Back from the pool-equipment supplier. They sell complete kits to one large pool builder, who reopens the terms every year and counts every warranty return. They want a cordless robotic pool cleaner, 60,000 a year. Wearing parts must come off with ordinary screwdrivers, and owners must empty it without tools.

The job:
- Scrub and vacuum the floor, walls and waterline of family pools up to 10 x 5 m and 3 m deep.
- Run 2.5 hours on a charge, drawing 50 W on average.
- Pass 14 cubic metres of water an hour against 0.05 bar, and hold back sand of 0.125 mm.
- Carry 3.5 litres of debris, about 1 kg wet.
- Survive chlorine, salt and full sun. IP68 at 3 m for the whole cycle.

Handling:
- At most 9 kg dry. People lift it out by hand with water still inside, so the grip must take 130 N upward.
- It has to stand in their existing caddy: 460 mm wide, 480 mm long, 290 mm high inside.
- With the lid open, a 12 mm test finger must not reach the moving parts that drive the water.

Charging is fixed. They already have a wireless charging head for 25.2 V batteries. It holds on by two 15 mm magnets at 69 mm centres with its coil midway between them, and it works up to 6 mm from its face to the receiving coil.

For planning: we have our own plastics moulding, machining, sheet-metal and assembly shops, with regular suppliers for castings, extrusions, rubber, foam, springs, coatings, circuit boards, batteries, motors and catalogue parts.

## Design

**What the pool asks**

A 10 x 5 m pool, 3 m deep all round, has 50 m² of floor and 90 m² of wall. A 266 mm brush at 0.16 m/s sweeps about 390 m² in 2.5 hours, nearly three passes. Speed is therefore settled, and the hard cases are others: holding on to a wall, keeping 3 m of water out, and making 50 W last.

**Staying on a wall**

In air the robot weighs 8.1 kg. A foam saddle over the motor unit and an air-filled brush roller should leave about 0.4 kg, or 4 N, in water. At a friction of 0.6, something must press it to the wall with 4 / 0.6 = 7 N.

With only two driven wheels, half the pressing force rests on idle ones and the need doubles to 13 N. Two tracks, with 320 mm of flat run each, put all of it to use and steer by skidding.

The outlet points away from the wall. Its jet gives 3.9 kg/s x 0.8 m/s = 3 N, which is not enough alone. The rest must come from low pressure under the skirts: water entering at 0.9 m/s drops 0.4 kPa, over 0.045 m² at best 18 N. Rearing up at the wall's foot is closer: I estimate 0.76 N m needed against 0.94 available. Both need a pool test.

**Basket in the middle, weight at both ends**

Stacking the basket on the motors would be compact in length. But 20 mm of floor, 77 of motor box, 161 of basket and 64 of lid and outlet make 322 mm, over the caddy's 290. So the motor unit lies ahead of the basket and the battery behind it.

Across the front, two 91 mm gear motors leave 55.6 mm between their ends. The upright 52 mm pump motor stands there with 1.8 mm on each side.

**One ring gear for track and brush**

Motors coaxial with the wheels would fit within 460 mm, but their gearboxes would have to give the wheel's full 3.5 N m, and their shafts would pass where fixed posts can carry the track's pull. Instead each front wheel has a 56-tooth ring gear inside its rim, driven by a 12-tooth pinion. On the right, a second 12-tooth gear in the same ring turns the brush at 110 rpm, in the wheel's direction. Driving forward, it sweeps dirt back toward the inlet.

- Wheel torque: 0.9 N m x 56/12 x 0.85 = 3.5 N m, or 53 N at the track.
- Brush: up to 0.4 N m x 4.67 = 1.9 N m, which leaves the right track 24 N.
- Need: 4 N of weight and about 1.5 N of drag. The tracks slip before the motors stall.
- Pinion tooth: 0.9 N m / 12 mm = 75 N, about 10 MPa on 12 mm of module 2 acetal.

A sprung tensioner would be one more joint full of sand. The TPU track is moulded 1.5 % short instead: 108 mm² x 25 MPa x 0.015 = 40 N in each run. If the axles give and leave 30 N, the slack run still holds at rated torque (27 N) but goes loose at the 5 N m peak. That stays open: TPU also relaxes, so the track must be moulded shorter or the motors' current limit lowered. Wheels turn wet on HDPE bushings, which can be replaced.

So do the pinions. Pressed-in bushings would not come out with a screwdriver, so theirs slide into the chassis with 0.05 mm of play all round, and the pinion keeps them in. With 0.1 mm at the pinion's stem and 0.28 at the wheel, the gears can close up by 0.43 mm. That takes 0.43 x 2 x tan 20° = 0.31 mm of their 0.35 mm of backlash, so they stay free. The track's pull draws the wheel toward the pinion, which opens this mesh. The brush gear's bushings have 0.4 mm of play, which makes 0.50 mm there: its backlash must grow or the play shrink.

**The water's way**

Soft skirts lead dirt to a 125 x 37 mm slot. A flap opens into the basket, water leaves through four mesh walls, and an axial impeller sends it up a duct in the lid and out. The mesh openings total 0.059 m², so the water passes at only 66 mm/s.

A 66 mm impeller with a 44 mm lead at 2,600 rpm would move 22 m³/h without slip, so 14 is 63 % of that. The water power is 0.0039 m³/s x 5,000 Pa = 19 W from a 35 W motor.

Bars across the manifold's mouth leave gaps under 11 mm, and fins under the shroud about 9 mm.

**Keeping 3 m of water out**

Motors and main board share one box; cells, charging coil and panel board share the rear housing. Both covers are pushed shut by the water: 220 x 84 mm x 0.029 MPa = 540 N on the motor box. Moulded silicone cords, squeezed from 2.6 to 2 mm, seal them.

Three shafts pass through 8 x 16 x 7 lip seals, the only sliding seals. The pump motor sits on a die-cast aluminium flange that leads its heat to the water. The A380 alloy contains copper, so its epoxy coat must stay whole; nylon washers keep the stainless screws' heads off it.

A six-core lead runs from the battery through two glands, with a plug coupler beside the basket. Service loops let each box be plugged in while open.

**Energy**

The charging head fixes seven lithium-ion cells in series. 50 W for 2.5 hours is 125 Wh. Seven 18650 cells of 3.5 Ah hold 88 Wh, under 1.8 hours, and a second string means 14 cells. Seven 21700 cells of 5 Ah hold 126 Wh in one row behind the panel. There is no reserve for ageing.

**The grip**

The handle bridges the nose. A 130 N pull at its middle acts ahead of its four screws, so the front two carry about 94 N each. The front two of the shell's four screws carry about 56 N each. These 3.5 mm thread-forming screws are lightly loaded: 94 N on 7 mm of thread is 1.2 MPa of shear, against about 25 for ASA; the arch itself needs a proof pull. The well beneath leaves about 24 mm, enough for bare fingers but tight for gloves.

**Sixty thousand of each**

This volume pays for steel moulds, so shapes follow mould opening: draft on most walls, cored bosses, and slides only for side features.

- Chassis and outer skin: ASA, for sun. The lid is polycarbonate.
- Motor box and battery case: glass-filled PBT, stiff enough between screws.
- Gears and wheels: acetal. Basket: polypropylene.
- Brush sleeve: TPE, moulded round a core by four jaws and opening along a hooked seam.
- Brush tube: extruded PVC, sawn. Flat flaps and motor gaskets: cut from sheet.

Motors, cells, shaft seals, glands, magnets, pins and stainless screws are bought.

**Putting it together and taking it apart**

Motors go on their caps, two into the box and one into its cover; the box is closed before the shroud and manifold go on. Cells are welded in two frames and screwed into their case. The chassis takes skirts, flaps and drains, then the motor unit, centred by the pinion bushings. Float, shell, nose, rear module and brush follow, then wheels, tracks, basket and lid.

The owner opens one latch and lifts the basket. Two screws free the nose cover over the pump. A snap cover, one screw and a disc free each wheel once its track is off.

**Verdict on each target**

- Caddy: met, 410 x 427 x 262 mm against 460 x 480 x 290, or 443 long with the deeper housing that the battery needs.
- Mass: met as drawn, 8.1 kg against 9. The larger pack makes about 8.3, plus longer housing, chassis and tracks still to be added up.
- Floor coverage: area met by calculation, 390 m² against 140. The brush leaves 72 mm unswept at each side, and the chassis floor stands only 17 mm up, so thicker objects are pushed along. Both stay open: paths along the walls' foot must be worked out, and the buyer asked about thick debris.
- Walls and waterline: to be tested, also with 1 kg of wet sand. Its 5 N in water raises the pressing force needed to 15 N, and the skirts' share must be worked out.
- 2.5 hours at 50 W: missed. New cells hold 126 Wh against 125, with nothing left for ageing. The pack must become two strings of the 3.5 Ah 18650 cells: 2 x 88 = 176 Wh, still 141 at 80 % of capacity. That costs about 0.2 kg, a rear housing 2 x 18.5 - 21 = 16 mm deeper, and fresh sums for the float and for rearing up. The rear wheels must move back as far, or the housing would touch the floor before the tracks do when the robot rears. The pump takes about 40 W, so drives and boards must manage on 10 W. That isn't shown: the brush can take 4.6 W before losses, so their average draw has to be calculated.
- 14 m³/h at 0.05 bar: to be tested; it needs 55 % efficiency.
- Sand of 0.125 mm: the 0.1 and 0.05 mm meshes hold it. The basket's door has no gasket yet; it needs one, or a joint under 0.125 mm. The basket's cover has four 5 mm air holes, which beside the outlet duct would let some water past, and sand with it. So they lie under the duct and open into it through short tubes: the pressure there is higher than in the basket, so clean water runs in and no sand out. But air then gets out only while the pump rests, and the 26 mm above the meshes' openings can hold 0.7 litres, 7 N of lift against 4 N of weight. So the control program must start the pump only after the basket has filled, and pause it after each spell at the waterline. To be tested, also for air left in the basket.
- Debris: met, about 4.2 litres against 3.5. The basket's 1 kg load is to be tested.
- Lift of 130 N: screws adequate; handle, shell and the chassis' ledge to be tested.
- Test finger: gaps met, under 11 mm against 12; the sides of the shroud to be probed.
- IP68 at 3 m: to be tested, above all the lip seals.
- Chlorine, salt and sun: ASA and 316 screws suit them. The 304 springs must become 316, and the polycarbonate lid a UV-stabilised grade. Life to be tested, above all the acetal's in chlorine.
- Charging head: magnets met at 69 mm. The coil lies 5.5 mm behind the face, against 6 allowed, so the tolerances of panel, housing and glue must be summed. The magnets lie 1.8 mm behind the face, so their hold is to be tested.
- Emptying without tools: met.
- Wearing parts by screwdriver: met for tracks, wheels, the brush, and the bushings of wheels and pinions. The shaft seals are pressed in, so they are supplied ready-fitted in spare motor caps and pump flanges, which are screwed on. To reach the drives' caps, the motor unit has to be unscrewed and lifted out.
- 60,000 a year: the processes suit it; not costed.

The model below still has seven cells, with the shallower rear housing and the rear wheels not yet moved back. I will not release it until the larger pack is drawn.

design.py (build123d, millimetres) builds the pieces and their assembly, and ends with product, the parts list, where each made piece names the folder of its shop programs. Its other words: bodies: what moves as one, the first standing still; joins: how the copies of a body hold; joints: a tree, each at 0 in the pose drawn; after: joints that move first; holds_by: the pair that keeps a setting, or hand, or load; stops: copies that meet at the end of a range; couples: gears, screws, belts and cables; rolls: how it runs on the floor; springs: their two ends; cables: drawn only; order: each copy with the way it comes from, and how far; show: about six seconds of the product at work; set: formed after fitting; comes_out: pulls right out; along: threaded on before the wire is fixed; limbs: a latch, tab or flap that bends as part of its piece; yearly: how many are made in a year; spec: the ratings, loads, sizes and flows of such a product; drives: what moves each axis; tools: tool points with their payload. Part 1 of 3:

FILE: design.py
"""Cordless tracked pool cleaner. x: to the right as seen from behind, y: forward, z: up."""
import math
from functools import cache

from build123d import *


def both(half):
    """A symmetric outline from its right half."""
    return [*half, *((-p[0], *p[1:]) for p in reversed(half) if p[0])]


def rect(u0, u1, v0, v1, r=0):
    return [(u0, v0, r), (u1, v0, r), (u1, v1, r), (u0, v1, r)]


# ---- General
WALL = 3
THIN = 2.5  # wall of the small mouldings
DRAFT = 0.6
FAR = 500  # beyond everything, for trimming
SIDES = (1, -1)
CORD, GROOVE_W, GROOVE_H = 2.6, 3.3, 2  # round gaskets and their grooves
PILOT, PILOT_DEPTH = {2.9: 2.4, 3.5: 2.9, 4.2: 3.5}, 3.6  # thread-forming screws: mouth of the cored hole, and its depth in diameters
CLEAR = {2.9: 3.3, 3: 3.4, 3.5: 4, 4.2: 4.6}
BOSS = {2.9: 6.4, 3.5: 7.4, 4.2: 8.6}

# ---- Running gear: axles as (y, z)
FRONT_AXLE, REAR_AXLE = (170, 70), (-150, 37)
TRACK_X, TRACK_W, TRACK_T = 166, 36, 3
TRACK_STRETCH = 0.015  # as fitted: 40 N in each run, so that the slack one stays taut at the drive's peak
TREAD_H, TREAD_W, TREADS = 2, 6.5, 50
COG_H, COG_W, COGS = 3.2, 26, 101  # teeth inside the track
GUIDE, GUIDE_H, GUIDE_L = (31.5, 34.5), 1.8, 3  # studs inside the track: the wheels' lanes run between them and the teeth
FRONT_R, REAR_R = (axle[1] - TREAD_H - TRACK_T for axle in (FRONT_AXLE, REAR_AXLE))
FRONT_COGS, REAR_COGS = 44, 22  # a pitch of 9.5 in the middle of the track's thickness
MODULE, RING_TEETH, PINION_TEETH, SHIFT, BACKLASH = 2, 56, 12, 0.3, 0.35
MESH = MODULE * (RING_TEETH - PINION_TEETH) / 2
RATIO = RING_TEETH / PINION_TEETH
PINION_ANGLE, BRUSH_ANGLE = 145, -55  # round the front axle, from straight ahead
PINION_AXLE, BRUSH_AXLE = ((FRONT_AXLE[0] + MESH * math.cos(math.radians(a)), FRONT_AXLE[1] + MESH * math.sin(math.radians(a))) for a in (PINION_ANGLE, BRUSH_ANGLE))

# ---- Hull: the one surface that shell, lid, nose cover and handle are cut from
SKIRT = (137, -0.215)  # sloping planes: height at y = 0, rise per mm of y
SKIRT_DIP, SKIRT_RISE = 85, 0.22  # ahead of the dip the skirt climbs over the front wheels
SEAM = (211, -0.1)
OUTLET = (261, 0.15)
HULL_SKIRT = [(0, -149), (76, -144), (131, -132), (156, -113), (163, -72), (165, 0), (165, 70), (163, 140), (150, 199), (88, 222), (0, 227)]
HULL_CREASE = [(0, -147), (75, -142), (128, -129), (151, -109), (160, -70), (163, 0), (164, 70), (162, 140), (149, 198), (87, 221), (0, 226)]
HULL_WAIST = [(0, -140, 202), (67, -135, 200), (114, -120, 198), (137, -99, 194), (149, -62, 190), (157, 0, 181), (161, 68, 171), (159, 137, 161), (145, 192, 153), (83, 214, 150), (0, 219, 149)]
HULL_SEAM = [(0, -135), (61, -130), (104, -115), (127, -92), (139, -56), (148, 0), (153, 65), (151, 128), (134, 175), (76, 196), (0, 201)]
HULL_SHOULDER = [(0, -129, 231), (55, -122, 231), (93, -105, 230), (113, -83, 229), (124, -50, 228), (132, 0, 225), (138, 62, 221), (136, 120, 218), (117, 160, 215), (67, 176, 218), (0, 179, 219)]
HULL_CROWN = [(0, -123, 236), (45, -118, 236), (72, -103, 236), (86, -80, 237), (92, -47, 238), (95, 0, 238), (96, 52, 237), (92, 98, 235), (76, 130, 232), (44, 142, 234), (0, 144, 235)]
HULL_HUMP = [(0, -119, 240), (33, -115, 241), (51, -103, 242), (59, -82, 245), (63, -53, 247), (64, -20, 248), (63, 12, 248), (58, 42, 246), (47, 62, 246), (26, 70, 247), (0, 72, 248)]
HULL_OUTLET = [(0, -114), (22, -112), (36, -103), (42, -88), (45, -68), (46, -48), (46, -28), (44, -12), (36, -3), (19, 0), (0, 1)]
HULL_STEPS = [0, 7, 12, 15.5, 20, 27, 34, 41, 47, 54, 62]  # spacing of the stations round half a ring
HULL_RINGS = 17
BAND = 11  # height of the band between skirt and crease

# ---- Wheels: heights run outward from the track's inner edge
BUSH_D, POST_D, POST_END, HUB_W, KEY_W = 34, 28, 12, 27, 4
WEB_Z, GEAR_W, STEM_D = 14, 12, 15
PINION_BUSH_D, PINION_BUSH_X, PINION_BEARING_X = 25, (126, TRACK_X + 0.1), 149  # from the motor cap to the wheel; the stem runs in its outer part, and the pinion's teeth, 0.4 further out, keep it in
PINION_FLANGE_T, PINION_NOSE_D = 1.2, 20  # the flange stands back from the ring gear; the nose lies inside its teeth
COVER_Z, SNAP_LIP = 39, 5.3
SNAP_BEADS, SNAP_BEAD_L = 3, 4  # on each cover's skirt
SPAN = math.dist(FRONT_AXLE, REAR_AXLE)
TRACK_LEAN = math.degrees(math.atan2(FRONT_AXLE[1] - REAR_AXLE[1], FRONT_AXLE[0] - REAR_AXLE[0]))

# ---- Brush
BRUSH_HALF, BRUSH_R, BRUSH_FINS, BRUSH_SLITS = 133, 34.5, 12, 18  # the fins reach the floor when the roller floats up in its bushings
BRUSH_TABS, BRUSH_EYES, SLIT_W = [(7, 77), (91, 119)], ((13, 5), (68, 8), (101, 8)), 1.2  # the seam's tabs, from and to; the eyes in them, place and length
TUBE_D, TUBE_WALL, JOURNAL_D, BRUSH_BUSH_D, HEX_AF = 44, 2, 20, 24, 12
SLEEVE_BORE, SLEEVE_SPIN = TUBE_D - 0.6, -90
BRUSH_KEYS, SLEEVE_RIB, TUBE_GROOVE = (75, 195, 315), (1.6, 0.8), (2, 0.9)  # grooves in the tube drive ribs under three of the sleeve's fins: angles, width and depth
HOLDER_X, HOLDER_R, HOLDER_SCREWS = 139, 15, [(-22, 7), (-22, -7)]

# ---- Chassis
FLOOR_Z, TUB_DRAFT = 17, 0.5
TUB_X, TUB_REAR, TUB_FRONT = 151.8, -122, 196
TUB_PLAN = both([(TUB_X, TUB_REAR, 58), (TUB_X, 176, 4), (124, TUB_FRONT, 25)])
TUB_SIDE = [(-104, FLOOR_Z, 8), (151, FLOOR_Z, 5), (153, 40, 25), (178, 72, 25), (230, 84), (230, 300), (-140, 300), (-140, 53)]
FLANGE = [(0, -147.5), (75.5, -142.5), (129.5, -130), (154, -111), (161.5, -71), (163.5, 0), (163.5, 70), (160.5, 139), (145, 192), (83, 214), (0, 219)]
CHEEK_X, CHEEK_OUT, CHEEK_R = 150, 162, 61
RAIL_X, RAIL_OUT = 147, 164
RAIL_SIDE = [(111, 10, 4), (111, 24, 8), (72, 44, 25), (55, 109.5, 5), (-181, 62.2, 30), (-181, 6, 30), (-138, 6, 20), (-113, 10, 20)]
SOLE_SIDE = [(-100, FLOOR_Z), (-148, 6), (-148, 9), (-100, FLOOR_Z + WALL)]
SOLE_ROOM = [(-80, -9), (-148.3, -9), (-148.3, 9.3), (-100, 20.3), (-80, 20.3)]  # kept free of the rear housing
FIN_PITCH, FIN_T, FIN_OUT, COVE_R, FIN_CORNER = 7, 2, 2.6, 14, (140, -99)
SLOT = rect(-62.5, 62.5, -25, 12, 3)
FLOOR_HOLES, FLOOR_HOLE_D = [(75, 26), (86, 20), (67, -45), (67, -56)], 4
GATE_MARK, GATE_MARK_D, DIMPLE = (0, 138), 16, (82, 72)
FLOOR_SLOTS, FLOOR_SLOT = [(54.5, -84.5), (129, -61)], (8, 3)
COLLAR_Z = 50
DRAIN, DRAIN_W, DRAIN_L, DRAIN_ROOF = (129, -20), 35, 73, 29
DRAIN_SCREWS, DRAIN_NECK = [(0, 30.5), (0, -30.5)], 4.8
FLAP_X, FLAP_Y, FLAP_Z, FLAP_PLUGS, FLAP_T = 153, -18, 64, (-24, 0, 24), 1.5
SKIRT_FRONT, SKIRT_REAR, SKIRT_CROSS, SKIRT_SLITS = (128, 135), (81, -85), -77, 26
SKIRT_LENGTH, SKIRT_ANGLE = math.dist(SKIRT_FRONT, SKIRT_REAR), math.degrees(math.atan2(SKIRT_FRONT[1] - SKIRT_REAR[1], SKIRT_FRONT[0] - SKIRT_REAR[0]))
SKIRT_SHORT, PLUG_D = 152, 4
FLOAT_PLAN, FLOAT_Z = both([(67, 172, 14), (67, 119, 3), (99, 119, 3), (99, 100, 3), (148, 100, 4), (148, 168, 12), (116, 193, 25)]), (125.5, 175.3)  # round the pump
SPRING_AT, SPRING_D, SPRING_WIRE, SPRING_POST = (85, -7), 14, 1.2, 13.1  # the posts stop the basket 0.4 under its seat
SHELL_SCREWS = [(59.5, -136), (60, 207)]

# ---- Rear housing, panel and battery: outlines as (x, z)
FACE_Y = -178.5
FACE_SIDE = [(-60, 2), (FACE_Y, 4, 32), (FACE_Y, 131, 10), (-150, 170), (-60, 170)]
FACE_BEVEL = [(80, FACE_Y, 131), (146, FACE_Y, 62), (88, -169, 144)]
PANEL = both([(72, 60, 14), (119, 1), (146, 1), (146, 71, 12), (85, 144, 20)])
PANEL_END = -156
HOOD_REAR, HOOD_FRONT = (-180, both([(72, 60, 14), (119, 1), (145.5, 1), (145.5, 71, 12), (85, 144, 20)])), (-80, both([(70.5, 59, 14), (117.5, 0), (146.6, 0), (146.6, 86, 12), (90, 153, 20)]))
BULGE_SIDE, BULGE_X, BULGE_END = [(-60, 21.5), (-171, 23, 34), (-171, 80), (-60, 80)], 112, -131
CONTROL_Z, BUTTON_X, BUTTON_D, DISC_X, DISC_D = 98, -68, 22, (19, 88), 18
KEY_RECESS, BUTTON_SEAT, BUTTON_FREE, BUTTON_SEAL = 1.8, 3.6, 8, (14, 1.4)  # floor of the button's recess and seat of its seal, from the housing's face; the seal's free span
KEY_FLANGE, KEY_TRAVEL = 1, 1.4  # the button's flange, and its stroke to the floor of a groove in the recess
SWITCH_H = 3.8
MAGNET, DISC_H, DISC_SKIN = (15, 3), 1.9, 1.2  # the magnets lie dry, inside the two pads that the panel's holes show
BARS, BAR = [(-26 + 8 * k, CONTROL_Z) for k in (-1, 0, 1)], (6, 4)
LAMP_AT, LAMP = (BUTTON_X, 117), (7, 3)
SKIN_Y, INNER_Y, MAGNET_Y = FACE_Y + THIN, FACE_Y + THIN + WALL, FACE_Y + THIN - DISC_H + DISC_SKIN
PANEL_HOOKS, HOOK, HOOK_T = [(131, 45, -164, 0), (52, 137, -160, -90)], 8, 1.6  # x, z, the y at which each catches, and the way its barb faces
HOOD_SCREWS, HOOD_SEAT = [(68, 138.2), (100, 39.3)], -135  # driven from behind, under the panel
CASE, CASE_Y, SEAL_Y = both([(124, 50, 10), (124, 77, 10), (82, 127, 10)]), -131, -156
CASE_EARS = [(42, 135, 90), (112, 103.5, 40), (132, 65, 0), (76, 42, -90), (25, 42, -90)]  # x, z and the way each points
CASE_SCREWS = [ear[:2] for ear in CASE_EARS]
CELL_D, CELL_L, CELLS, CELL_PITCH, CELL_MIDDLE = 21.2, 70.8, 7, 23, 88.5  # 21700 cells of 5 Ah
CELL_Z = CELL_MIDDLE - CELL_L / 2
CELL_BAY, PAD, PAD_T, PAD_GAP = 21.7, (150, 32), 2.5, 1.6  # the bay takes the format's thickest cell, and the pad presses thinner ones home
CELL_Y, STRIP_W, STRIP_T, TAB_L = CASE_Y - PAD_GAP - CELL_D / 2, 8, 0.2, 20
TRAY_DEPTH, TRAY_WALL, TRAY_SCREW = 17, 1.15, (85.5, 13.5)  # the screw's place along the cell is from the cell's end
THERMISTOR = (-2 * CELL_PITCH, CELL_Y - CELL_D / 2 - 1, CELL_MIDDLE + 8)
CASE_GLAND, LEAD_D, LEAD_X, LEAD_Z, LEAD_CLIPS = (110, 64), 6, 116, 62, (-71, 49)
COUPLER_D, COUPLER_Y, COUPLER_CLIPS = 13, (-55, 15), (-28.5, -11.5)  # plug and socket in the lead
PANEL_BOARD, PANEL_BOARD_Y, BOARD_T = (-82, 44, 70, 122), -165, 1.6
PANEL_BOARD_SCREWS = [(-77, 80), (-52, 117), (30, 75), (30, 117)]
PACK_PLUG_X, TAP_PLUG_X, LEAD_PLUG_Z, COIL_PLUG_Z = -28, -53, 89, 105  # middles of the panel board's sockets, on its side toward the battery
COIL_D, COIL_T = 48, 3

# ---- Motor unit
BOX_X, BOX_Y, BOX_Z, BOX_WALL = 110, (86, 170), (56, 130), 4
BOX_PLAN = rect(-BOX_X, BOX_X, *BOX_Y, 12)
BOX_SIDE = [(60, BOX_Z[0]), (152, BOX_Z[0], 8), (182, 90), (182, 150), (60, 150)]
BOX_FLANGE = rect(-BOX_X - 2.4, BOX_X + 2.4, BOX_Y[0] - 10.5, BOX_Y[1] + 10.5, 12)
BOX_SCREWS = [(x, y) for x in (-93, -31, 31, 93) for y in (BOX_Y[0] - 5.2, BOX_Y[1] + 5.2)]
GROOVE_AT, RIB_Z = 0.9, 145  # middle of the gasket, inside the box's outline; top of the cover's end ribs
BOX_FEET, BOX_REST, EAR_END = [(138, 90), (138, 116.5)], (138, 144.5), 145  # the screws stand clear of the pinion bushing; under it the ear only rests
PORT_L, RING_CORD, WASHER_T = 10, 2.5, 0.5
GASKET, GASKET_T, GASKET_BED, GASKET_GAP = (29.5, 5), 1.5, 38.2, 1.2  # a rounded square that fills 83 % of its round bed
DRIVE_SPIGOT, PUMP_SPIGOT, PORT_SCREWS = 48, 58, (45, 135, 225, 315)
MOTOR_PCD, MOTOR_PILOT, SHAFT_D, SHAFT_FLAT, SEAL, SEAL_BOSS_D = 27, 14, 8, 7, (16, 7), 21
FLANGE_SEAT_D = SEAL[0] - 0.03  # 0.07 less when coated
GEAR_D, GEAR_L, CAN_D, CAN_L, ENCODER_L, SHAFT_END = 42, 36, 36, 48, 7, 147
PINION_SEAT, PINION_GRIP, IMPELLER_SEAT, IMPELLER_GRIP = 15.5, 7.5, 11, 5  # depths of the sockets on the shafts' flats, and how much of each has no draft
DRIVE_FACE = BOX_X + PORT_L - GASKET_GAP
PUMP_AT, PUMP_D, PUMP_L = (0, 126), 52, 60
LID_TOP = BOX_Z[1] + WALL
PUMP_FACE = LID_TOP + PORT_L - GASKET_GAP
IMPELLER_Z, IMPELLER_H, IMPELLER_D, HUB_D, BLADES, PUMP_SHAFT_END = 164, 11.5, 66, 15, 3, 168
BLADE_TURN, BLADE_SWEEP, BLADE_LAND = 94, 20, 7  # degrees: climb (a lead of 44), width, and what is cut off each edge
TIP_GAP, GUARD_Z, GUARD_BARS, GUARD_PITCH = 0.8, 151, 7, 11.4  # fins under the shroud and bars in the manifold keep fingers out
SHROUD_Z, SHROUD_LEG, SHROUD_FOOT, MANIFOLD_SCREW = (161, 178), (54, 112), 145, (53, 128)
DUCT_X, DUCT_END, DUCT_FLOOR, DUCT_NOTCH = 48, 88, 206, (-15, 250)
MOUTH, MOUTH_Y = (140, 1), 65  # sloping plane in which the lid's duct shuts on the manifold, and the manifold's rear wall
MANIFOLD_SIDE = [(50, 160), (176, 160), (164, 179.6), (158, 179.6), (114, 203.5, 20), (104, 216.5, 20), (50, 252.5)]
BOX_GLAND = (86, 104)
MAIN_BOARD, MAIN_BOARD_Z = (-78, 78, 92, 146), 67
MAIN_BOARD_SCREWS = [(x, y) for x in (-73, 73) for y in (97, 141)]
LEAD_PLUG, PUMP_PLUG, PIEZO_PLUG, MOTOR_PLUG = (56, 98), (-38, 98), (-58, 98), (34, 106)  # middles of the main board's sockets
PIEZO_AT, PIEZO_D = (-92, 112), 20

# ---- Basket
BASKET_Y, BASKET_W, BASKET_L, BASKET_Z, BASKET_LIFT = -19, 204, 152, (38.5, 197.5), 450
BASKET_WALL, BASKET_DRAFT, BASKET_FRONT = 1.8, 0.5, BASKET_Y + BASKET_L / 2
FILTER_Z, FILTER_H, FILTER_MARGIN, FILTER_RIM, FILTER_LAP, MESH_T = 120, 132, 10, 9, 7, 0.3
FILTER_RIB = 2.5  # width and height of the ribs on a frame's bars, which bear a clogged mesh
DOOR_HINGE, DOOR_LUG_X, DOOR_LUG_W, DOOR_OPEN = (-100, 40.5), 97, 7, 268
DOOR_RIM, DOOR_REAR_RIM, DOOR_RIB_Y, DOOR_RIB_H = 4, 3.5, -88, 12  # the water presses the basket's walls against the rim, which is lower where it swings past the rear wall
CATCH_W, CATCH_Z, CATCH_TOP, BARB_W, CATCH_OPEN = 24, 59, 70, 10, 5
CHIMNEY_Z, INLET_PEGS, INLET_FLAP_T = 70, (-40, 0, 40), 2
PEG_NECK, PEG_BARB, PEG_T = 2.6, 1, 2  # the flap is buttoned over arrow-headed pegs
COVER_PLATE_Z, LID_SCREWS, LID_BOSS_Z = 203, [(60, -66), (60, 40)], 228
AIR_HOLES, AIR_HOLE_D, AIR_TUBE_D = [(36, -33), (36, 48)], 5, 8  # let the basket fill; their tubes open into the duct, so that no sand gets out

# ---- Shell, lid, latch and handle: their cross seams are arcs round one upright axis
ARC_Y = -400
LID_R, HANDLE_R, ROOT_X, ROOT_Z = 492, (540, 574), 108, 178
SCOOP = [(516, 245), (523, 236, 8), (534, 213, 30), (560, 192), (560, 150), (700, 150), (700, 300), (516, 300)]  # (r, z): the hollow under the handle
WELL = [(514, 300), (514, 245), (515, 222), (521, 207), (530, 201.5), (562, 183), (586, 183), (597, 194), (598, 300)]  # (r, z): its deeper middle, which takes the fingers
WELL_X, WELL_SEAM = 58.8, 164  # the nose cover has the well's rear part, the shell its front part
DECK_OPENING = both([(115, -108, 18), (115, 72, 10), (62, 72, 8), (62, WELL_SEAM)])
HINGE, HINGE_X, LUG_W, LUG_R, PIN_D, PIN_L, LID_OPEN = (-126, 228), 48, 8, 3.8, 4, 20, 102
LID_BAND, LID_BAND_T = both([(60, -150), (60, -114), (44, -114), (44, -100)]), 5.5
BRIDGE, BRIDGE_Z, TAIL_L = (14, 20), 2.4, 17  # the open lid's tails bear under two bridges, this far ahead of and above the hinge
LID_VENT, LID_VENT_SIZE = (9, 3), (7, 1.6)
GRILLE = both([(33, -109, 22), (41.5, -50, 150), (39, -5, 19)])
LOUVRES, LOUVRE_PITCH, GRILLE_DEPTH = 11, 8.6, 8
LATCH_X, LATCH_Y, LATCH_Z, LATCH_TRAVEL = 45, (93.5, 114), (229, 240), 5
LATCH_POST, LATCH_SPRING, LATCH_SPRING_L, TONGUE_X = (32, 101), (20, 232), 16, 13
RAMPS, RAMP_W, RAMP_H = (-10, 0, 10), 2, 7  # ribs under the lid's tongue, steep enough to push the latch back
SHELL_FLAT = 164.5  # a small flat for the gate
NOSE_SCREW, NOSE_SEAT, HANDLE_SCREWS = (76, 79), 226, [(146, 128), (141, 148)]


def level(plane, y):
    return plane[0] + plane[1] * y


def skirt_z(y):
    return level(SKIRT, y) if y < SKIRT_DIP else level(SKIRT, SKIRT_DIP) + SKIRT_RISE * (y - SKIRT_DIP)


def flat(z):
    return Plane.XY.offset(z)


def side(x):
    """Sketch in (y, z), thickness along +x."""
    return Plane.YZ.offset(x)


def rear(y):
    """Sketch in (x, z), thickness along -y."""
    return Plane.XZ.offset(-y)


def outline(corners, inset=0):
    """Closed wire through corners (u, v) or (u, v, radius), moved inward by inset."""
    points = [Vector(*c[:2]) for c in corners]
    turn = math.copysign(1, sum(a.cross(b).Z for a, b in zip(points, points[1:] + points[:1])))
    runs = []
    for k, here in enumerate(points):
        a, b = (here - points[k - 1]).normalized(), (points[(k + 1) % len(points)] - here).normalized()
        tip = here + Vector(-(a + b).Y, (a + b).X) * (turn * inset / (1 + a.dot(b)))
        radius = corners[k][2] if len(corners[k]) > 2 else 0
        radius = radius and max(radius - inset * math.copysign(1, a.cross(b).Z * turn), 0.3)
        half = math.acos(max(-1, min(1, a.dot(b)))) / 2
        reach = radius * math.tan(half)
        runs.append([tip - a * reach, tip + (b - a).normalized() * radius * (1 / math.cos(half) - 1), tip + b * reach] if radius else [tip])
    edges = []
    for run, after in zip(runs, runs[1:] + runs[:1]):
        edges += [Edge.make_three_point_arc(*run)] if len(run) > 1 else []
        edges.append(Edge.make_line(run[-1], after[0]))
    return Wire(edges)


def prism(plane, corners, height, draft=DRAFT, inset=0):
    """The outline raised from its plane (down, if height is negative), narrowing by draft."""
    foot = plane * outline(corners, inset)
    if not draft:
        return Solid.extrude(Face(foot), plane.z_dir * height)
    return Solid.make_loft([foot, plane.offset(height) * outline(corners, inset + abs(height) * math.tan(math.radians(draft)))], ruled=True)


def across(corners, half=FAR, inset=0):
    """A side view (y, z) drawn across the product."""
    return prism(side(-half), corners, 2 * half, 0, inset)


def block(x0, x1, y0, y1, z0, z1):
    return Solid.make_box(abs(x1 - x0), abs(y1 - y0), abs(z1 - z0), Plane((min(x0, x1), min(y0, y1), min(z0, z1))))


def peg(plane, at, d, height, draft=DRAFT):
    """A round boss or core pin, d across where it leaves its plane, narrowing by draft."""
    foot = Plane(plane.from_local_coords(at), x_dir=plane.x_dir, z_dir=plane.z_dir * math.copysign(1, height))
    if not draft:
        return Solid.make_cylinder(d / 2, abs(height), foot)
    return Solid.make_cone(d / 2, d / 2 - abs(height) * math.tan(math.radians(draft)), abs(height), foot)


def turned(corners, plane=Plane.XY):
    """A section (r, z) revolved about the plane's normal."""
    return plane * Solid.revolve(Face(Plane.XZ * outline(corners)), 360, Axis.Z)


def pair(*shapes):
    """Features of the right side, with their mirror images on the left."""
    return [*shapes, *(s.mirror(Plane.YZ) for s in shapes)]


def over(plane, lift=0):
    return across([(-FAR, level(plane, -FAR) + lift), (FAR, level(plane, FAR) + lift), (FAR, 2 * FAR), (-FAR, 2 * FAR)])


def under_skirt(lift=0):
    """Side view of all that lies below the shell's skirt."""
    return [(-FAR, -FAR), (FAR, -FAR), (FAR, skirt_z(FAR) + lift), (SKIRT_DIP, skirt_z(SKIRT_DIP) + lift, 30), (-FAR, skirt_z(-FAR) + lift)]


def ring(points):
    """A smooth closed curve through symmetric stations; it starts and ends square to the middle plane."""
    steps = HULL_STEPS + [2 * HULL_STEPS[-1] - s for s in HULL_STEPS[-2::-1]]
    start = (points[1] - points[-1]) / (2 * steps[1])
    return Wire([Edge.make_spline(points + points[:1], tangents=[start, start], parameters=steps, scale=False)])


def faired(rows):
    """Rings at even steps on smooth curves through the given ones: a loft through uneven rings bulges."""
    steps = [0]
    for a, b in zip(rows, rows[1:]):
        steps.append(steps[-1] + sum((q - p).length for p, q in zip(a, b)))
    weights = []
    for k in range(HULL_RINGS):
        s = steps[-1] * k / (HULL_RINGS - 1)
        i = min(sum(s >= v for v in steps), len(steps) - 1) - 1
        weights.append((i, (s - steps[i]) / (steps[i + 1] - steps[i])))
    lines = []
    for line in zip(*rows):
        ways = [(b - a).normalized() for a, b in zip(line, line[1:])]
        ways = [ways[0], *((a + b).normalized() for a, b in zip(ways, ways[1:])), ways[-1]]
        lines.append([line[i] * ((1 + 2 * t) * (1 - t) ** 2) + line[i + 1] * (t * t * (3 - 2 * t)) + (ways[i] * (1 - t) - ways[i + 1] * t) * (t * (1 - t) * (line[i + 1] - line[i]).length) for i, t in weights])
    return [list(row) for row in zip(*lines)]


@cache
def hull(inset=0):
    """The hull as a solid, or the room that lies inset inside it."""
    on = lambda row, plane, lift=0: [(x, y, level(plane, y) + lift) for x, y in row]
    rows = [on(HULL_SKIRT, SKIRT, -5), on(HULL_CREASE, SKIRT, BAND), HULL_WAIST, on(HULL_SEAM, SEAM), HULL_SHOULDER, HULL_CROWN, HULL_HUMP, on(HULL_OUTLET, OUTLET)]
    rows = [[Vector(p) for p in both(row)] for row in rows]
    rows, rings = rows[:1] + faired(rows[1:]), []
    for k, row in enumerate(rows):
        points = []
        for i, p in enumerate(row):
            along = (row[(i + 1) % len(row)] - p).normalized() + (p - row[i - 1]).normalized()
            out = Vector(along.Y, -along.X).normalized()
            if k < 2:  # the end rings stay flat
                points.append(p - Vector(out.X, out.Y, SKIRT[1] * out.Y) * inset)
            elif k == len(rows) - 1:
                points.append(p - Vector(0.4 * out.X, 0.4 * out.Y, 1 + 0.4 * OUTLET[1] * out.Y) * inset)
            else:
                points.append(p - along.cross((rows[k + 1][i] - p).normalized() + (p - rows[k - 1][i]).normalized()).normalized() * inset)
        rings.append(ring(points))
    skin = [*Shell.make_loft(rings[:2], ruled=True).faces(), *Shell.make_loft(rings[1:]).faces()]
    return Solid(Shell([Face(rings[0]), *skin, Face(rings[-1])]))


def boss(plane, at, screw, height):
    """A cored screw boss whose free end lies in the plane; it thickens over height toward its root."""
    return peg(plane, at, BOSS[screw], height, -DRAFT).cut(peg(plane, at, PILOT[screw], height))


def polar(r, degrees, centre=(0, 0)):
    return (centre[0] + r * math.cos(math.radians(degrees)), centre[1] + r * math.sin(math.radians(degrees)))


def mirrored(points):
    return [(s * p[0], *p[1:]) for p in points for s in SIDES]


def centred(w, h, r=0, at=(0, 0)):
    return rect(at[0] - w / 2, at[0] + w / 2, at[1] - h / 2, at[1] + h / 2, r)


def rim(plane, corners, height, outer, inner, draft=DRAFT):
    """A wall round the outline, between two insets, that thins as it rises from the plane."""
    return prism(plane, corners, height, draft, outer).cut(prism(plane, corners, height, -draft, inner))


def outward(s, x, axle, spin=0):
    """The place of a round piece on side s: its z points away from the middle."""
    return Location(Plane((s * x, *axle), x_dir=(0, 1, 0), z_dir=(s, 0, 0))) * Rot(0, 0, s * spin)


def facing(at, way):
    return Location(Plane(at, z_dir=way))


# ======== Tracks, wheels and gears

def track_run(span):
    """Half the track's wrap round the front wheel in radians, a straight run, and half its length in the middle of its thickness."""
    wrap, run = math.pi / 2 + math.asin((FRONT_R - REAR_R) / span), math.sqrt(span**2 - (FRONT_R - REAR_R) ** 2)
    return wrap, run, FRONT_R * wrap + run + REAR_R * (math.pi - wrap) + math.pi * TRACK_T / 2


def track_places(count, span):
    """Places on the track's inner face, evenly spaced along the middle of its thickness: origin at the front axle, x along the line of the axles; each place's x points outward."""
    (wrap, run, half), front, back, places = track_run(span), FRONT_R + TRACK_T / 2, REAR_R + TRACK_T / 2, []
    for k in range(count):
        s = k * 2 * half / count
        way, s = (1, s) if s <= half else (-1, 2 * half - s)
        along = min(max(s - front * wrap, 0), run)
        angle = min(s / front, wrap) + max(s - front * wrap - run, 0) / back
        x, y = polar(FRONT_R + (REAR_R - FRONT_R) * along / run, math.degrees(angle), (-span * along / run, 0))
        places.append(Location((x, way * y, 0), way * math.degrees(angle)))
    return places


def guide_places(span):
    """The studs stand opposite the gaps between the teeth, through which the mould reaches them."""
    return track_places(2 * COGS, span)[1::2]


def make_track(span=SPAN):
    lean = math.degrees(math.asin((FRONT_R - REAR_R) / span))
    with BuildPart() as track:
        with BuildSketch():
            for grow, mode in ((TRACK_T, Mode.ADD), (0, Mode.SUBTRACT)):
                with BuildLine():
                    front, back = ([polar(r + grow, a, (x, 0)) for a in angles] for r, x, angles in ((FRONT_R, 0, (-90 - lean, 0, 90 + lean)), (REAR_R, -span, (90 + lean, 180, 270 - lean))))
                    ThreePointArc(*front)
                    Line(front[-1], back[0])
                    ThreePointArc(*back)
                    Line(back[-1], front[0])
                make_face(mode=mode)
        extrude(amount=TRACK_W)
        with Locations(*track_places(COGS, span)):
            add(prism(Plane.XY, [(0.6, -2.9), (0.6, 2.9), (-COG_H, 1.7), (-COG_H, -1.7)], COG_W, 0))
        with Locations(*guide_places(span)):
            add(block(-GUIDE_H, 0.6, -GUIDE_L / 2, GUIDE_L / 2, *GUIDE))
        with Locations(*track_places(TREADS, span)):
            add(prism(side(TRACK_T - 0.4), rect(-TREAD_W / 2, TREAD_W / 2, 0.2, TRACK_W - 0.2), TREAD_H + 0.4, 35))
    return track.part


def gear_outline(teeth, root, tip, thicker):
    """Involute teeth of 20 degrees, the first on +x."""
    pitch = MODULE * teeth / 2
    base = pitch * math.cos(math.radians(20))
    involute = lambda r: math.tan(a := math.acos(min(base / r, 1))) - a
    half = lambda r: math.degrees((MODULE * (math.pi / 2 + 2 * SHIFT * math.tan(math.radians(20))) + thicker) / (2 * pitch) + involute(pitch) - involute(r))
    foot, edges = max(root, base), []
    for k in range(teeth):
        at = k * 360 / teeth
        up, down = ([polar(r, at + s * half(r)) for r in (foot, (foot + tip) / 2, tip)[::-s]] for s in (-1, 1))
        land = [down[-1], *([polar(root, at + half(root)), polar(root, at + 360 / teeth - half(root))] if foot > root else []), polar(foot, at + 360 / teeth - half(foot))]
        edges += [Edge.make_three_point_arc(*up), Edge.make_line(up[-1], down[0]), Edge.make_three_point_arc(*down), *(Edge.make_line(a, b) for a, b in zip(land, land[1:]))]
    return Wire(edges)


def gear(teeth, root, tip, thicker, z, width):
    """A toothed disc from z up, with draft."""
    less = width * math.tan(math.radians(DRAFT))
    return Solid.make_loft([flat(z) * gear_outline(teeth, root, tip, thicker), flat(z + width) * gear_outline(teeth, root - less, tip - less, thicker - 2 * less)], ruled=True)


def wheel(r, cogs, bore):
    """Rim with the track's teeth and its smooth lane, and web; bore: the rim's inner radius below the web."""
    root, lane, lip, step = r - COG_H - 0.2, r - 0.05, r - SNAP_LIP, GUIDE[0] - 0.7
    with BuildPart() as blank:
        add(turned([(bore + 0.2, 0), (root - 0.3, 0), (root, HUB_W), (lane, HUB_W), (lane - 0.05, step), (lane - GUIDE_H - 0.2, step), (lane - GUIDE_H - 0.3, TRACK_W), (lip + 0.4, TRACK_W), (lip, TRACK_W - 1), (lip, TRACK_W - 2), (lip + 0.6, TRACK_W - 3), (lip + 0.5, HUB_W + THIN), (root - 2.6, HUB_W + THIN), (root - 2.8, WEB_Z + WALL), (BUSH_D / 2 + 1, WEB_Z + WALL), (BUSH_D / 2 + 1, WEB_Z), (bore, WEB_Z)]))
        with PolarLocations(0, cogs, 180 / cogs):
            add(prism(flat(HUB_W), [(root - 1, -2.4), (lane, -1.5), (lane, 1.5), (root - 1, 2.4)], -HUB_W))
    return blank.part


def wheel_hub():
    bore = BUSH_D / 2 + 0.2
    return turned([(bore + 0.65, 0), (bore + 3, 0), (bore + 3.2, WEB_Z + 1), (bore + 3, HUB_W), (bore - 0.15, HUB_W), (bore + 0.15, 0.5)])


def make_front_wheel():
    pitch = MODULE * (RING_TEETH / 2 + SHIFT)
    with BuildPart() as front:
        add(wheel(FRONT_R, FRONT_COGS, pitch - 2 * MODULE))
        add(gear(RING_TEETH, pitch - 0.75 * MODULE, pitch + 1.25 * MODULE, BACKLASH, 0, WEB_Z), mode=Mode.SUBTRACT)  # ring gear
        add(wheel_hub())
        with PolarLocations(0, 4):  # windows between the spokes
            add(prism(flat(WEB_Z), [(26, -7, 4), (50, -21, 7), (54, 0, 30), (50, 21, 7), (26, 7, 4)], WALL, 0), mode=Mode.SUBTRACT)
        with PolarLocations(0, 4, 45):
            add(prism(flat(WEB_Z + 1), rect(BUSH_D / 2 + 2, FRONT_R - 5, -1, 1), 9))
    return front.part


def make_rear_wheel():
    with BuildPart() as idler:
        add(wheel(REAR_R, REAR_COGS, REAR_R - 6.2))
        add(wheel_hub())
    return idler.part


def cover_edge(r):
    """Section of a wheel cover's skirt and edge, for a wheel of radius r, from the inside outward."""
    lip, seat = r - SNAP_LIP, TRACK_W
    return [(lip - 2.1, seat + 0.3), (lip - 1.9, seat - 5.5), (lip - 0.4, seat - 5.5), (lip - 0.15, seat), (r - 1, seat), (r - 1.02, seat + 1.2)]


def cover_beads(r):
    """Short beads that snap behind the wheel's lip: the rim springs out of round to let them pass."""
    lip, seat, half = r - SNAP_LIP, TRACK_W, SNAP_BEAD_L / 2
    section = [(lip - 1, seat - 5.5), (lip - 0.4, seat - 5.5), (lip + 0.4, seat - 3.5), (lip + 0.4, seat - 2.72), (lip - 1, seat - 0.4)]
    bead = turned(section) & prism(flat(seat), [(lip - 1.5, -half - 4), (lip + 0.5, -half), (lip + 0.5, half), (lip - 1.5, half + 4)], -6, 0)
    return [place * bead for place in PolarLocations(0, SNAP_BEADS)]


def make_wheel_cover():
    with BuildPart() as cover:
        with BuildSketch(Plane.XZ):
            Polygon((0, TRACK_W + 0.3), *cover_edge(FRONT_R), (FRONT_R - 3, COVER_Z), (FRONT_R - 6, COVER_Z), (FRONT_R - 7.5, COVER_Z - 0.8), (2.5, COVER_Z - 0.2), (2, COVER_Z - 0.9), (0, COVER_Z - 0.9), align=None)
        revolve(axis=Axis.Z)
        add(cover_beads(FRONT_R))
    return cover.part


def make_wheel_cap():
    groove = lambda r: [(r + 0.7, COVER_Z), (r + 0.4, COVER_Z - 0.8), (r - 0.4, COVER_Z - 0.8), (r - 0.7, COVER_Z)]
    with BuildPart() as cap:
        with BuildSketch(Plane.XZ):
            Polygon((0, TRACK_W + 0.3), *cover_edge(REAR_R), (REAR_R - 2.5, COVER_Z - 0.9), *groove(22), *groove(8), (0, COVER_Z), align=None)
        revolve(axis=Axis.Z)
        add(cover_beads(REAR_R))
    return cap.part


def make_wheel_bushing():
    r, bore, end = BUSH_D / 2, POST_D / 2, HUB_W + 0.3
    with BuildPart() as bushing:
        with BuildSketch(Plane.XZ):
            Polygon((bore + 0.7, -WALL), (r + 3, -WALL), (r + 3, -0.3), (r + 0.15, -0.3), (r - 0.15, end - 0.5), (r - 0.65, end), (bore - 0.1, end), (bore + 0.2, 0.5 - WALL), align=None)
        revolve(axis=Axis.Z)
        with PolarLocations(0, 2):  # lugs that key into the post
            add(prism(flat(end), rect(bore - 2.5, bore + 1, 0.1 - KEY_W / 2, KEY_W / 2 - 0.1), -end - WALL))
    return bushing.part


def make_wheel_disc():
    end = HUB_W + 0.3
    with BuildPart() as disc:
        with BuildSketch(Plane.XZ):
            Polygon((CLEAR[4.2] / 2, POST_END), (7.3, POST_END), (7.6, end), (20, end), (20, end + THIN), (5.3, end + THIN), (5, POST_END + THIN), (CLEAR[4.2] / 2, POST_END + THIN), align=None)
        revolve(axis=Axis.Z)
    return disc.part


def pinion(end, floor, screw, well):
    """Twelve teeth on a stem that starts at end; the screw's head lies on floor."""
    pitch = MODULE * (PINION_TEETH / 2 + SHIFT)
    with BuildPart() as blank:
        add(gear(PINION_TEETH, pitch - 1.25 * MODULE, pitch + MODULE, 0, 0.5, GEAR_W))
        add(peg(flat(0.5), (0, 0), STEM_D, end - 0.5))
        add(turned([(0, floor), (well / 2, floor), (well / 2 + 0.3, 3), (7.3, 3), (7.5, GEAR_W + 1), (0, GEAR_W + 1)]), mode=Mode.SUBTRACT)
        add(peg(flat(floor), (0, 0), CLEAR[screw], -THIN, 0), mode=Mode.SUBTRACT)
    return blank.part


def shaft_seat(z, depth, grip):
    """The socket for a motor shaft with its flat, from z downward: without draft where it grips, and with a lead-in."""
    beyond = rect(SHAFT_FLAT - SHAFT_D / 2 + 0.01, SHAFT_D, -SHAFT_D, SHAFT_D)
    with BuildPart() as seat:
        add([peg(flat(z), (0, 0), SHAFT_D + 0.02, -grip, 0), peg(flat(z - grip), (0, 0), SHAFT_D + 0.02, grip - depth, -DRAFT), peg(flat(z - depth), (0, 0), SHAFT_D + 1.2, 0.5, 45)])
        add([prism(flat(z), beyond, -grip, 0), prism(flat(z - grip), beyond, grip - depth)], mode=Mode.SUBTRACT)
    return seat.part


def make_drive_pinion():
    seat = SHAFT_END - TRACK_X
    with BuildPart() as drive:
        add(pinion(seat - PINION_SEAT, seat + THIN, 3, 8))
        add(shaft_seat(seat, PINION_SEAT, PINION_GRIP), mode=Mode.SUBTRACT)
    return drive.part


def make_pinion_bushing():
    """Carries the pinion's stem next to its teeth. It slides into the cheek, where the pinion keeps it, and reaches on over the motor cap's boss, so that it also centres the motor unit."""
    start, end = (x - TRACK_X for x in PINION_BUSH_X)
    slope, seat, bearing = math.tan(math.radians(DRAFT)), end - THIN, PINION_BEARING_X - TRACK_X
    bore, pilot, r = STEM_D / 2 + 0.1, SEAL_BOSS_D / 2 + 0.06, PINION_BUSH_D / 2
    tip, face, nose = r - (seat - start) * slope, seat + PINION_FLANGE_T, PINION_NOSE_D / 2
    with BuildPart() as bushing:
        with BuildSketch(Plane.XZ):
            Polygon((pilot + 0.5, start), (tip - 0.4, start), (tip, start + 0.7), (r, seat), (r + 2.5, seat), (r + 2.5, face), (nose + 0.4, face), (nose, end), (bore + 0.4, end), (bore, end - 0.5), (bore + bearing * slope, bearing), (pilot - 0.3, bearing - 3), (pilot, start + 0.8), align=None)
        revolve(axis=Axis.Z)
        add(prism(flat(seat), rect(r - 1, r + 2.2, -KEY_W / 2, KEY_W / 2), -WALL))  # lug that keys into the cheek
    return bushing.part


def hexagon(af):
    return [polar(af / math.sqrt(3), 60 * k) for k in range(6)]


def make_brush_gear():
    end, shoulder = HOLDER_X - TRACK_X, CHEEK_X - TRACK_X
    with BuildPart() as driven:
        add(pinion(shoulder, end + THIN, 3.5, 7.4))
        add(prism(flat(shoulder), hexagon(HEX_AF), end - shoulder))
        add([peg(flat(end + THIN), (0, 0), 7.4, shoulder - end, -0.6), peg(flat(end), (0, 0), CLEAR[3.5], THIN, 0)], mode=Mode.SUBTRACT)
    return driven.part


# ======== Brush

def brush_seam():
    """The sleeve is a mat that opens here: its tabs hook into each other, and the owner changes it by hand."""
    half = [(-3, 0)]
    for a, b in BRUSH_TABS:
        half += [(-3, a), (10.5, a), (10.5, a - 3.5), (14.5, a - 3.5), (14.5, b + 3.5), (10.5, b + 3.5), (10.5, b), (-3, b)]
    half = [*half[1:], (-3, BRUSH_HALF + 5), (-40, BRUSH_HALF + 5)]
    return rim(side(12), [*half, *((y, -z) for y, z in half[::-1])], BRUSH_R, -SLIT_W / 2, SLIT_W / 2, 0)


def brush_keys(width, inner):
    """Bars along the roller, from the radius inner to the tube's outside: the sleeve's ribs, or the tube's grooves."""
    return [Rot(0, 0, angle) * block(inner, TUBE_D / 2 + 0.5, -width / 2, width / 2, -BRUSH_HALF, BRUSH_HALF) for angle in BRUSH_KEYS]


def make_brush_sleeve():
    core, pitch = TUBE_D / 2 + 2, 2 * BRUSH_HALF / (BRUSH_SLITS + 1)
    with BuildPart() as fin:
        add(prism(flat(-BRUSH_HALF), [(core - 1, -1.2), (BRUSH_R, -0.7), (BRUSH_R, 0.7), (core - 1, 1.2)], 2 * BRUSH_HALF, 0))
        with Locations(*[(core + 2, 0, pitch * (k - (BRUSH_SLITS - 1) / 2)) for k in range(BRUSH_SLITS)]):
            Box(BRUSH_R, 4, SLIT_W, align=(Align.MIN, Align.CENTER, Align.CENTER), mode=Mode.SUBTRACT)
    with BuildPart() as sleeve:
        Cylinder(core, 2 * BRUSH_HALF)
        Cylinder(SLEEVE_BORE / 2, 2 * BRUSH_HALF, rotation=(0, 0, 180), mode=Mode.SUBTRACT)  # stretched round the tube
        with PolarLocations(0, BRUSH_FINS, 180 / BRUSH_FINS):
            add(fin.part)
        add(brush_keys(SLEEVE_RIB[0], SLEEVE_BORE / 2 - SLEEVE_RIB[1]))
        add([brush_seam(), *(prism(side(12), centred(3, length, 1.2, (1.3, s * z)), core, 0) for z, length in BRUSH_EYES for s in SIDES)], mode=Mode.SUBTRACT)
    return sleeve.part


def make_brush_tube():
    with BuildPart() as tube:
        Cylinder(TUBE_D / 2, 2 * BRUSH_HALF)
        Cylinder(TUBE_D / 2 - TUBE_WALL, 2 * BRUSH_HALF, mode=Mode.SUBTRACT)
        add(brush_keys(TUBE_GROOVE[0], TUBE_D / 2 - TUBE_GROOVE[1]), mode=Mode.SUBTRACT)
    return tube.part


def make_brush_plug():
    bore, floor, end, r = TUBE_D / 2 - TUBE_WALL - 0.03, HOLDER_X - BRUSH_HALF, CHEEK_X - BRUSH_HALF - 0.5, JOURNAL_D / 2
    with BuildPart() as plug:
        with BuildSketch(Plane.XZ):
            Polygon((0, floor - 3), (bore - 2.7, 2.2), (bore - 2.4, -16), (bore - 0.7, -16), (bore - 0.15, -15), (bore, 0), (25.5, 0), (25.48, 2), (22, 4.5), (r + 2, floor - 0.4), (r, floor - 0.4), (r - 0.1, end - 0.5), (r - 0.6, end), (0, end), align=None)
        revolve(axis=Axis.Z)
        add(prism(flat(end), hexagon(HEX_AF + 0.1), floor - end), mode=Mode.SUBTRACT)  # takes the brush gear
        add(peg(flat(floor - 2), (0, 0), BOSS[3.5], -12))
        add(peg(flat(floor), (0, 0), PILOT[3.5] + 0.05, -12), mode=Mode.SUBTRACT)  # blind: the roller stays full of air
    return plug.part


def make_brush_holder():
    depth, plan = CHEEK_X - HOLDER_X, rect(-36, HOLDER_R, -HOLDER_R, HOLDER_R, HOLDER_R - 0.2)
    with BuildPart() as holder:
        add(prism(flat(depth), plan, -depth))
        add(prism(flat(depth), rect(-33.5, 0, THIN - HOLDER_R, HOLDER_R - THIN, 12), THIN - depth), mode=Mode.SUBTRACT)
        add(peg(flat(1), (0, 0), 2 * HOLDER_R - 1, depth - 1))
        add([boss(flat(depth), at, 2.9, THIN - depth) for at in HOLDER_SCREWS])
        add([peg(flat(0), (0, 0), BRUSH_BUSH_D + 0.4, depth, -DRAFT), prism(flat(depth), rect(-HOLDER_R - 1, 0, -KEY_W / 2 - 0.2, KEY_W / 2 + 0.2), THIN - depth)], mode=Mode.SUBTRACT)
    return holder.part


def make_brush_bushing():
    depth, r, bore = CHEEK_X - HOLDER_X, BRUSH_BUSH_D / 2, JOURNAL_D / 2 + 0.2
    with BuildPart() as bushing:
        with BuildSketch(Plane.XZ):
            Polygon((bore + 0.4, 0), (r - 0.4, 0), (r, 0.5), (r + 0.11, depth), (bore - 0.11, depth), (bore, 0.4), align=None)
        revolve(axis=Axis.Z)
        add(prism(flat(depth), rect(-r - 2, 1 - r, -KEY_W / 2, KEY_W / 2), THIN + 0.2 - depth))  # lug that keys into the holder
    return bushing.part


# ======== Chassis

@cache
def tub(inset=0):
    return prism(flat(0), TUB_PLAN, 200, -TUB_DRAFT, inset) & across(TUB_SIDE, inset=inset)


def traced(wire):
    return [tuple(p) for p in wire.positions([k / 400 for k in range(401)])]


def crossing(points, axis, at):
    """Where a traced outline crosses x = at (axis 0) or y = at (axis 1)."""
    return [a[1 - axis] + (b[1 - axis] - a[1 - axis]) * (at - a[axis]) / (b[axis] - a[axis]) for a, b in zip(points, points[1:]) if (a[axis] - at) * (b[axis] - at) < 0]


def blade(origin, way, corners, thickness):
    """A fin that stands out along way, with the profile corners (out, z); it thins toward its tip."""
    normal = Vector(way).cross(Vector(0, 0, 1))
    planes = [Plane(Vector(origin) + normal * (s * thickness / 2), x_dir=Vector(way) - normal * (s * math.tan(math.radians(1))), z_dir=normal + Vector(way) * (s * math.tan(math.radians(1)))) for s in SIDES]
    return Solid.make_loft([plane * outline(corners) for plane in planes], ruled=True)


def flange_edge():
    return ring([Vector(x, y, 100) for x, y in both(FLANGE)])


def flange():
    """The ledge on which the shell stands; its underside rises outward for the slides."""
    under = prism(side(0), under_skirt(-4.4), 200, -DRAFT)
    return Solid.extrude(Face(flange_edge()), (0, 0, 100)).cut(*pair(under)) & across(under_skirt())

def cove_fins():
    """The ribs that sweep out from the tub's wall to the flange, on the right half."""
    wall, edge, fins = traced(outline(TUB_PLAN, -1.1)), traced(flange_edge()), []
    shoulder = lambda x: min(151, 151 - (x - 88) * 1.18)
    on_rail = lambda y: RAIL_SIDE[3][1] - 1.5 + (y - RAIL_SIDE[3][0]) * 0.2

    def profile(reach, foot, top, slope):
        cove = min(COVE_R, 0.8 * (top - foot - 8), 1.2 * (reach - FIN_OUT))
        return [(-6, foot), (FIN_OUT, foot), (FIN_OUT, top - 4 - 0.6 * cove, cove), (reach, top + slope * reach - 3.2), (reach, top + slope * reach - 1), (-6, top - 6 * slope - 1)]

    for k in range(int(FIN_CORNER[0] / FIN_PITCH)):
        x = FIN_PITCH * (k + 0.5)
        root, tip = min(crossing(wall, 0, x)), min(crossing(edge, 0, x))
        if abs(x - SHELL_SCREWS[0][0]) > 1:
            fins.append(blade((x, root, 0), (0, -1, 0), profile(root - tip - 1.6, shoulder(x - 1) + 0.8, skirt_z(root), -SKIRT[1]), FIN_T))
    for k in range(23):
        y = FIN_CORNER[1] + 3 + FIN_PITCH * k
        root, tip = max(crossing(wall, 1, y)), max(crossing(edge, 1, y))
        fins.append(blade((root, y, 0), (1, 0, 0), profile(tip - root - 1, on_rail(y) if root > RAIL_X else shoulder(root) + 3, skirt_z(y), 0), FIN_T))
    return fins


def rail():
    """The arm and rails inside the track; the inner face has draft both astern and downward."""
    rise = math.tan(math.radians(DRAFT))
    astern = prism(flat(0), [(RAIL_X, -87), (RAIL_X + 100 * rise, -187), (RAIL_X - 1, -187), (RAIL_X - 1, -87)], FAR, 0)
    downward = prism(rear(FAR), [(RAIL_X, FLOOR_Z), (RAIL_X + FLOOR_Z * rise, 0), (RAIL_X - 1, 0), (RAIL_X - 1, FLOOR_Z)], 2 * FAR, 0)
    return prism(side(RAIL_X), RAIL_SIDE, RAIL_OUT - RAIL_X).cut(prism(side(RAIL_X + WALL + 0.5), RAIL_SIDE, 20, -DRAFT, WALL), astern, downward)


def cheek_lean(s):
    """The cheeks lean by their draft about the brush's axle, and the brush holders with them."""
    pivot = Pos(s * CHEEK_X, *BRUSH_AXLE)
    return pivot * Rot(0, -s * DRAFT, 0) * pivot.inverse()


def axle_post(axle):
    """The stub that carries a wheel bushing: a slotted tube round a screw boss."""
    foot, seat, end = CHEEK_X + (1 if axle == FRONT_AXLE else -0.5), TRACK_X - WALL, TRACK_X + POST_END
    with BuildPart() as post:
        add(peg(side(end), axle, POST_D - 0.05, foot - end, -DRAFT))
        add([prism(side(seat), centred(*size, at=axle), foot - seat, -DRAFT) for size in ((2, 38), (38, 2))])
        add(peg(side(end), axle, POST_D - 4.6, foot - end), mode=Mode.SUBTRACT)
        add(prism(side(end), centred(40, KEY_W + 0.1, at=axle), seat - end), mode=Mode.SUBTRACT)
        add(boss(side(end), axle, 4.2, foot - end))
    return post.part


def unit_post(at):
    """Carries the motor unit; its hole is stepped to keep the core pin stout."""
    top, tall = flat(BOX_Z[0]), BOX_Z[0] - FLOOR_Z - WALL
    return peg(top, at, BOSS[4.2] + 0.4, -tall - 1, -DRAFT).cut(peg(top, at, 5.4, -tall / 2), peg(top.offset(-tall / 2), at, PILOT[4.2], 2 - tall / 2))


def clip(y, d, right):
    """A rib on the floor with a seat, narrower at its throat, for the battery's lead or its coupler."""
    top = LEAD_Z + d / 3 + 1
    rib = prism(flat(top), rect(LEAD_X - d / 2 - 2, right, y - 0.7, y + 0.7), FLOOR_Z + WALL - 1 - top, -TUB_DRAFT)
    return rib.cut(peg(rear(y + 2), (LEAD_X, LEAD_Z), d, 4, 0), prism(rear(y + 2), centred(d - 0.6, d, at=(LEAD_X, LEAD_Z + d / 2)), 4, 0))


def skirt_places():
    middle = [(a + b) / 2 for a, b in zip(SKIRT_FRONT, SKIRT_REAR)]
    return [Location((s * middle[0], middle[1], FLOOR_Z), 90 + s * (SKIRT_ANGLE - 90)) for s in SIDES] + [Location((0, SKIRT_CROSS, FLOOR_Z))]


def plug_row(length):
    count = round(length / 50)
    return [(length - 24) * (k / count - 0.5) for k in range(count + 1)]


def shell_seat(y):
    """Heights of the pad on the flange where the shell is screwed on: under the screw's head, and under the shell's boss."""
    return skirt_z(y) - 5, skirt_z(y) + 1


def make_chassis():
    floor, drain, bush_seat = FLOOR_Z + WALL, centred(DRAIN_W, DRAIN_L, 2, DRAIN), PINION_BUSH_X[1] - THIN
    with BuildPart() as body:
        add(tub())
        add(across(under_skirt(-1)), mode=Mode.INTERSECT)
        add(flange())
        add(pair(*cove_fins()))
        add(pair(rail()))
        add(pair(cheek_lean(1) * turned([(0, 0), (CHEEK_R, 0), (CHEEK_R - 0.3, CHEEK_OUT - CHEEK_X), (CHEEK_R - 2.6, CHEEK_OUT - CHEEK_X), (CHEEK_R - WALL, WALL), (0, WALL)], Plane((CHEEK_X, *FRONT_AXLE), z_dir=(1, 0, 0)))))
        add(pair(peg(side(CHEEK_X + 1), PINION_AXLE, PINION_BUSH_D + 6, bush_seat - CHEEK_X - 1), axle_post(FRONT_AXLE), axle_post(REAR_AXLE)))
        add(pair(across(SOLE_SIDE) & prism(rear(-90), [(122, 0), (RAIL_X + 2, 0), (RAIL_X + 2, 30), (98, 30)], 70)))
        add(pair(prism(side(FLAP_X), rect(FLAP_Y - 38, FLAP_Y + 38, 29, FLAP_Z + 7, 3), -2, 0)))  # seat of the side flap
        add(tub(WALL), mode=Mode.SUBTRACT)
        add([prism(flat(floor - 1), SLOT, COLLAR_Z - floor + 1, DRAFT, -THIN), *pair(prism(flat(floor - 1), drain, DRAIN_ROOF + WALL - floor + 1, DRAFT, -THIN))])
        add([clip(y, COUPLER_D, LEAD_X + COUPLER_D / 2 + 2) for y in COUPLER_CLIPS])
        add([prism(flat(FLOOR_Z), SLOT, COLLAR_Z - FLOOR_Z), *pair(prism(flat(FLOOR_Z), drain, DRAIN_ROOF - FLOOR_Z))], mode=Mode.SUBTRACT)
        add(pair(*[unit_post(at) for at in (*BOX_FEET, BOX_REST)]))
        add(pair(peg(flat(floor), SPRING_AT, SPRING_D - 2 * SPRING_WIRE + 0.5, SPRING_POST, 3).cut(peg(flat(floor), SPRING_AT, 7, SPRING_POST, -DRAFT))))
        add([clip(y, LEAD_D, TUB_X - 1.5) for y in LEAD_CLIPS])
        add(pair(*[peg(rear(HOOD_SEAT), at, BOSS[3.5], HOOD_SEAT - TUB_REAR - 1, -DRAFT) for at in HOOD_SCREWS]))
        add([prism(flat(floor + 7), rect(-half, half, y - 0.8, y + 0.8), -8, -DRAFT) for y, half in ((-92, 120), (-68, 118), (38, 118), (66, 150), (108, 150), (128, 150))])
        add(pair(*[block(x - 4.5, x + 4.5, y + math.copysign(4, y), y - math.copysign(reach, y), z, skirt_z(y) - 2) for x, y in SHELL_SCREWS for z, reach in zip(shell_seat(y), (7, 4))]))
        holes = [peg(flat(shell_seat(y)[0] - 0.5), (x, y), CLEAR[3.5], 7, 0) for x, y in SHELL_SCREWS]
        holes += [peg(rear(HOOD_SEAT), at, PILOT[3.5], -PILOT_DEPTH * 3.5) for at in HOOD_SCREWS]
        holes += [peg(side(bush_seat), PINION_AXLE, PINION_BUSH_D + 0.1, RAIL_X - bush_seat), prism(side(bush_seat), rect(PINION_AXLE[0], PINION_AXLE[0] + PINION_BUSH_D, PINION_AXLE[1] - KEY_W / 2 - 0.1, PINION_AXLE[1] + KEY_W / 2 + 0.1), -WALL - 0.3)]
        holes += [peg(side(CHEEK_X - 0.2), (BRUSH_AXLE[0] + u, BRUSH_AXLE[1] + v), CLEAR[2.9], WALL + 0.5, 0) for u, v in HOLDER_SCREWS]
        holes += [peg(side(FLAP_X), (FLAP_Y + y, FLAP_Z), PLUG_D, -6, 0) for y in FLAP_PLUGS]
        holes += [prism(side(FLAP_X), centred(18, 20, 2, (FLAP_Y + y * 0.9, 46)), -5.5) for y in FLAP_PLUGS]
        holes += [prism(flat(DRAIN_ROOF), centred(24, 14, 2, (DRAIN[0], DRAIN[1] + y)), WALL, 0) for y in (-17, 0, 17)]
        holes += [peg(flat(DRAIN_ROOF), (DRAIN[0] + u, DRAIN[1] + v), CLEAR[2.9], WALL, 0) for u, v in DRAIN_SCREWS]
        holes += [peg(flat(FLOOR_Z), at, FLOOR_HOLE_D, WALL, 0) for at in FLOOR_HOLES]
        holes += [prism(flat(FLOOR_Z), centred(*FLOOR_SLOT, 1, at), 1.5, 3) for at in FLOOR_SLOTS] + [peg(flat(FLOOR_Z), DIMPLE, 4, 0.6, 45)]
        add(pair(*holes), mode=Mode.SUBTRACT)
        add([turned([(2.5, 0), (GATE_MARK_D / 2, 0), (GATE_MARK_D / 2 - 0.5, 0.6), (2.8, 0.6)], Plane((*GATE_MARK, FLOOR_Z))), prism(flat(FLOOR_Z), centred(8, 3, 1, (0, -115)), 12.5, 1)], mode=Mode.SUBTRACT)
        add([place * peg(Plane.XY, (x, 0), PLUG_D, WALL, 0) for place, length in zip(skirt_places(), (SKIRT_LENGTH, SKIRT_LENGTH, SKIRT_SHORT)) for x in plug_row(length)], mode=Mode.SUBTRACT)
        add([peg(side(CHEEK_X - 0.2), BRUSH_AXLE, STEM_D + 1.5, WALL + 0.5, 0), peg(rear(TUB_REAR - 3), CASE_GLAND, 21, -16)], mode=Mode.SUBTRACT)  # for the brush gear and the battery's lead
    return body.part


def plug(grip):
    """A rubber plug that is pulled through a wall of thickness grip, from z = 0 up."""
    return turned([(0, -0.5), (PLUG_D / 2 - 0.05, -0.5), (PLUG_D / 2 - 0.05, grip), (PLUG_D / 2 + 0.6, grip), (PLUG_D / 2 + 0.6, grip + 0.5), (1, grip + 3), (0, grip + 3)])


def skirt(length):
    count, drop = round(length / SKIRT_SLITS), FLOOR_Z - 2.5
    with BuildPart() as strip:
        with BuildSketch(side(-length / 2)):
            Polygon(*both([(0.7, -drop), (1, -2), (5, -1.6), (5, 0)]), align=None)
        extrude(amount=length)
        with Locations(*[(length * (k / count - 0.5), 0, -4) for k in range(1, count)]):
            Box(1.2, 4, drop, align=(Align.CENTER, Align.CENTER, Align.MAX), mode=Mode.SUBTRACT)
        with Locations(*[(x, 0, 0) for x in plug_row(length)]):
            add(plug(WALL))
    return strip.part


def make_side_skirt():
    return skirt(SKIRT_LENGTH)


def make_rear_skirt():
    return skirt(SKIRT_SHORT)


def make_side_flap():
    with BuildPart() as flap:
        with BuildSketch():
            with Locations((0, -14)):
                RectangleRounded(72, 39, 3)
        extrude(amount=-FLAP_T)
        with Locations(*[(x, 0, 0) for x in FLAP_PLUGS]):
            add(plug(FLAP_X - TUB_X + WALL - 0.5))
    return flap.part
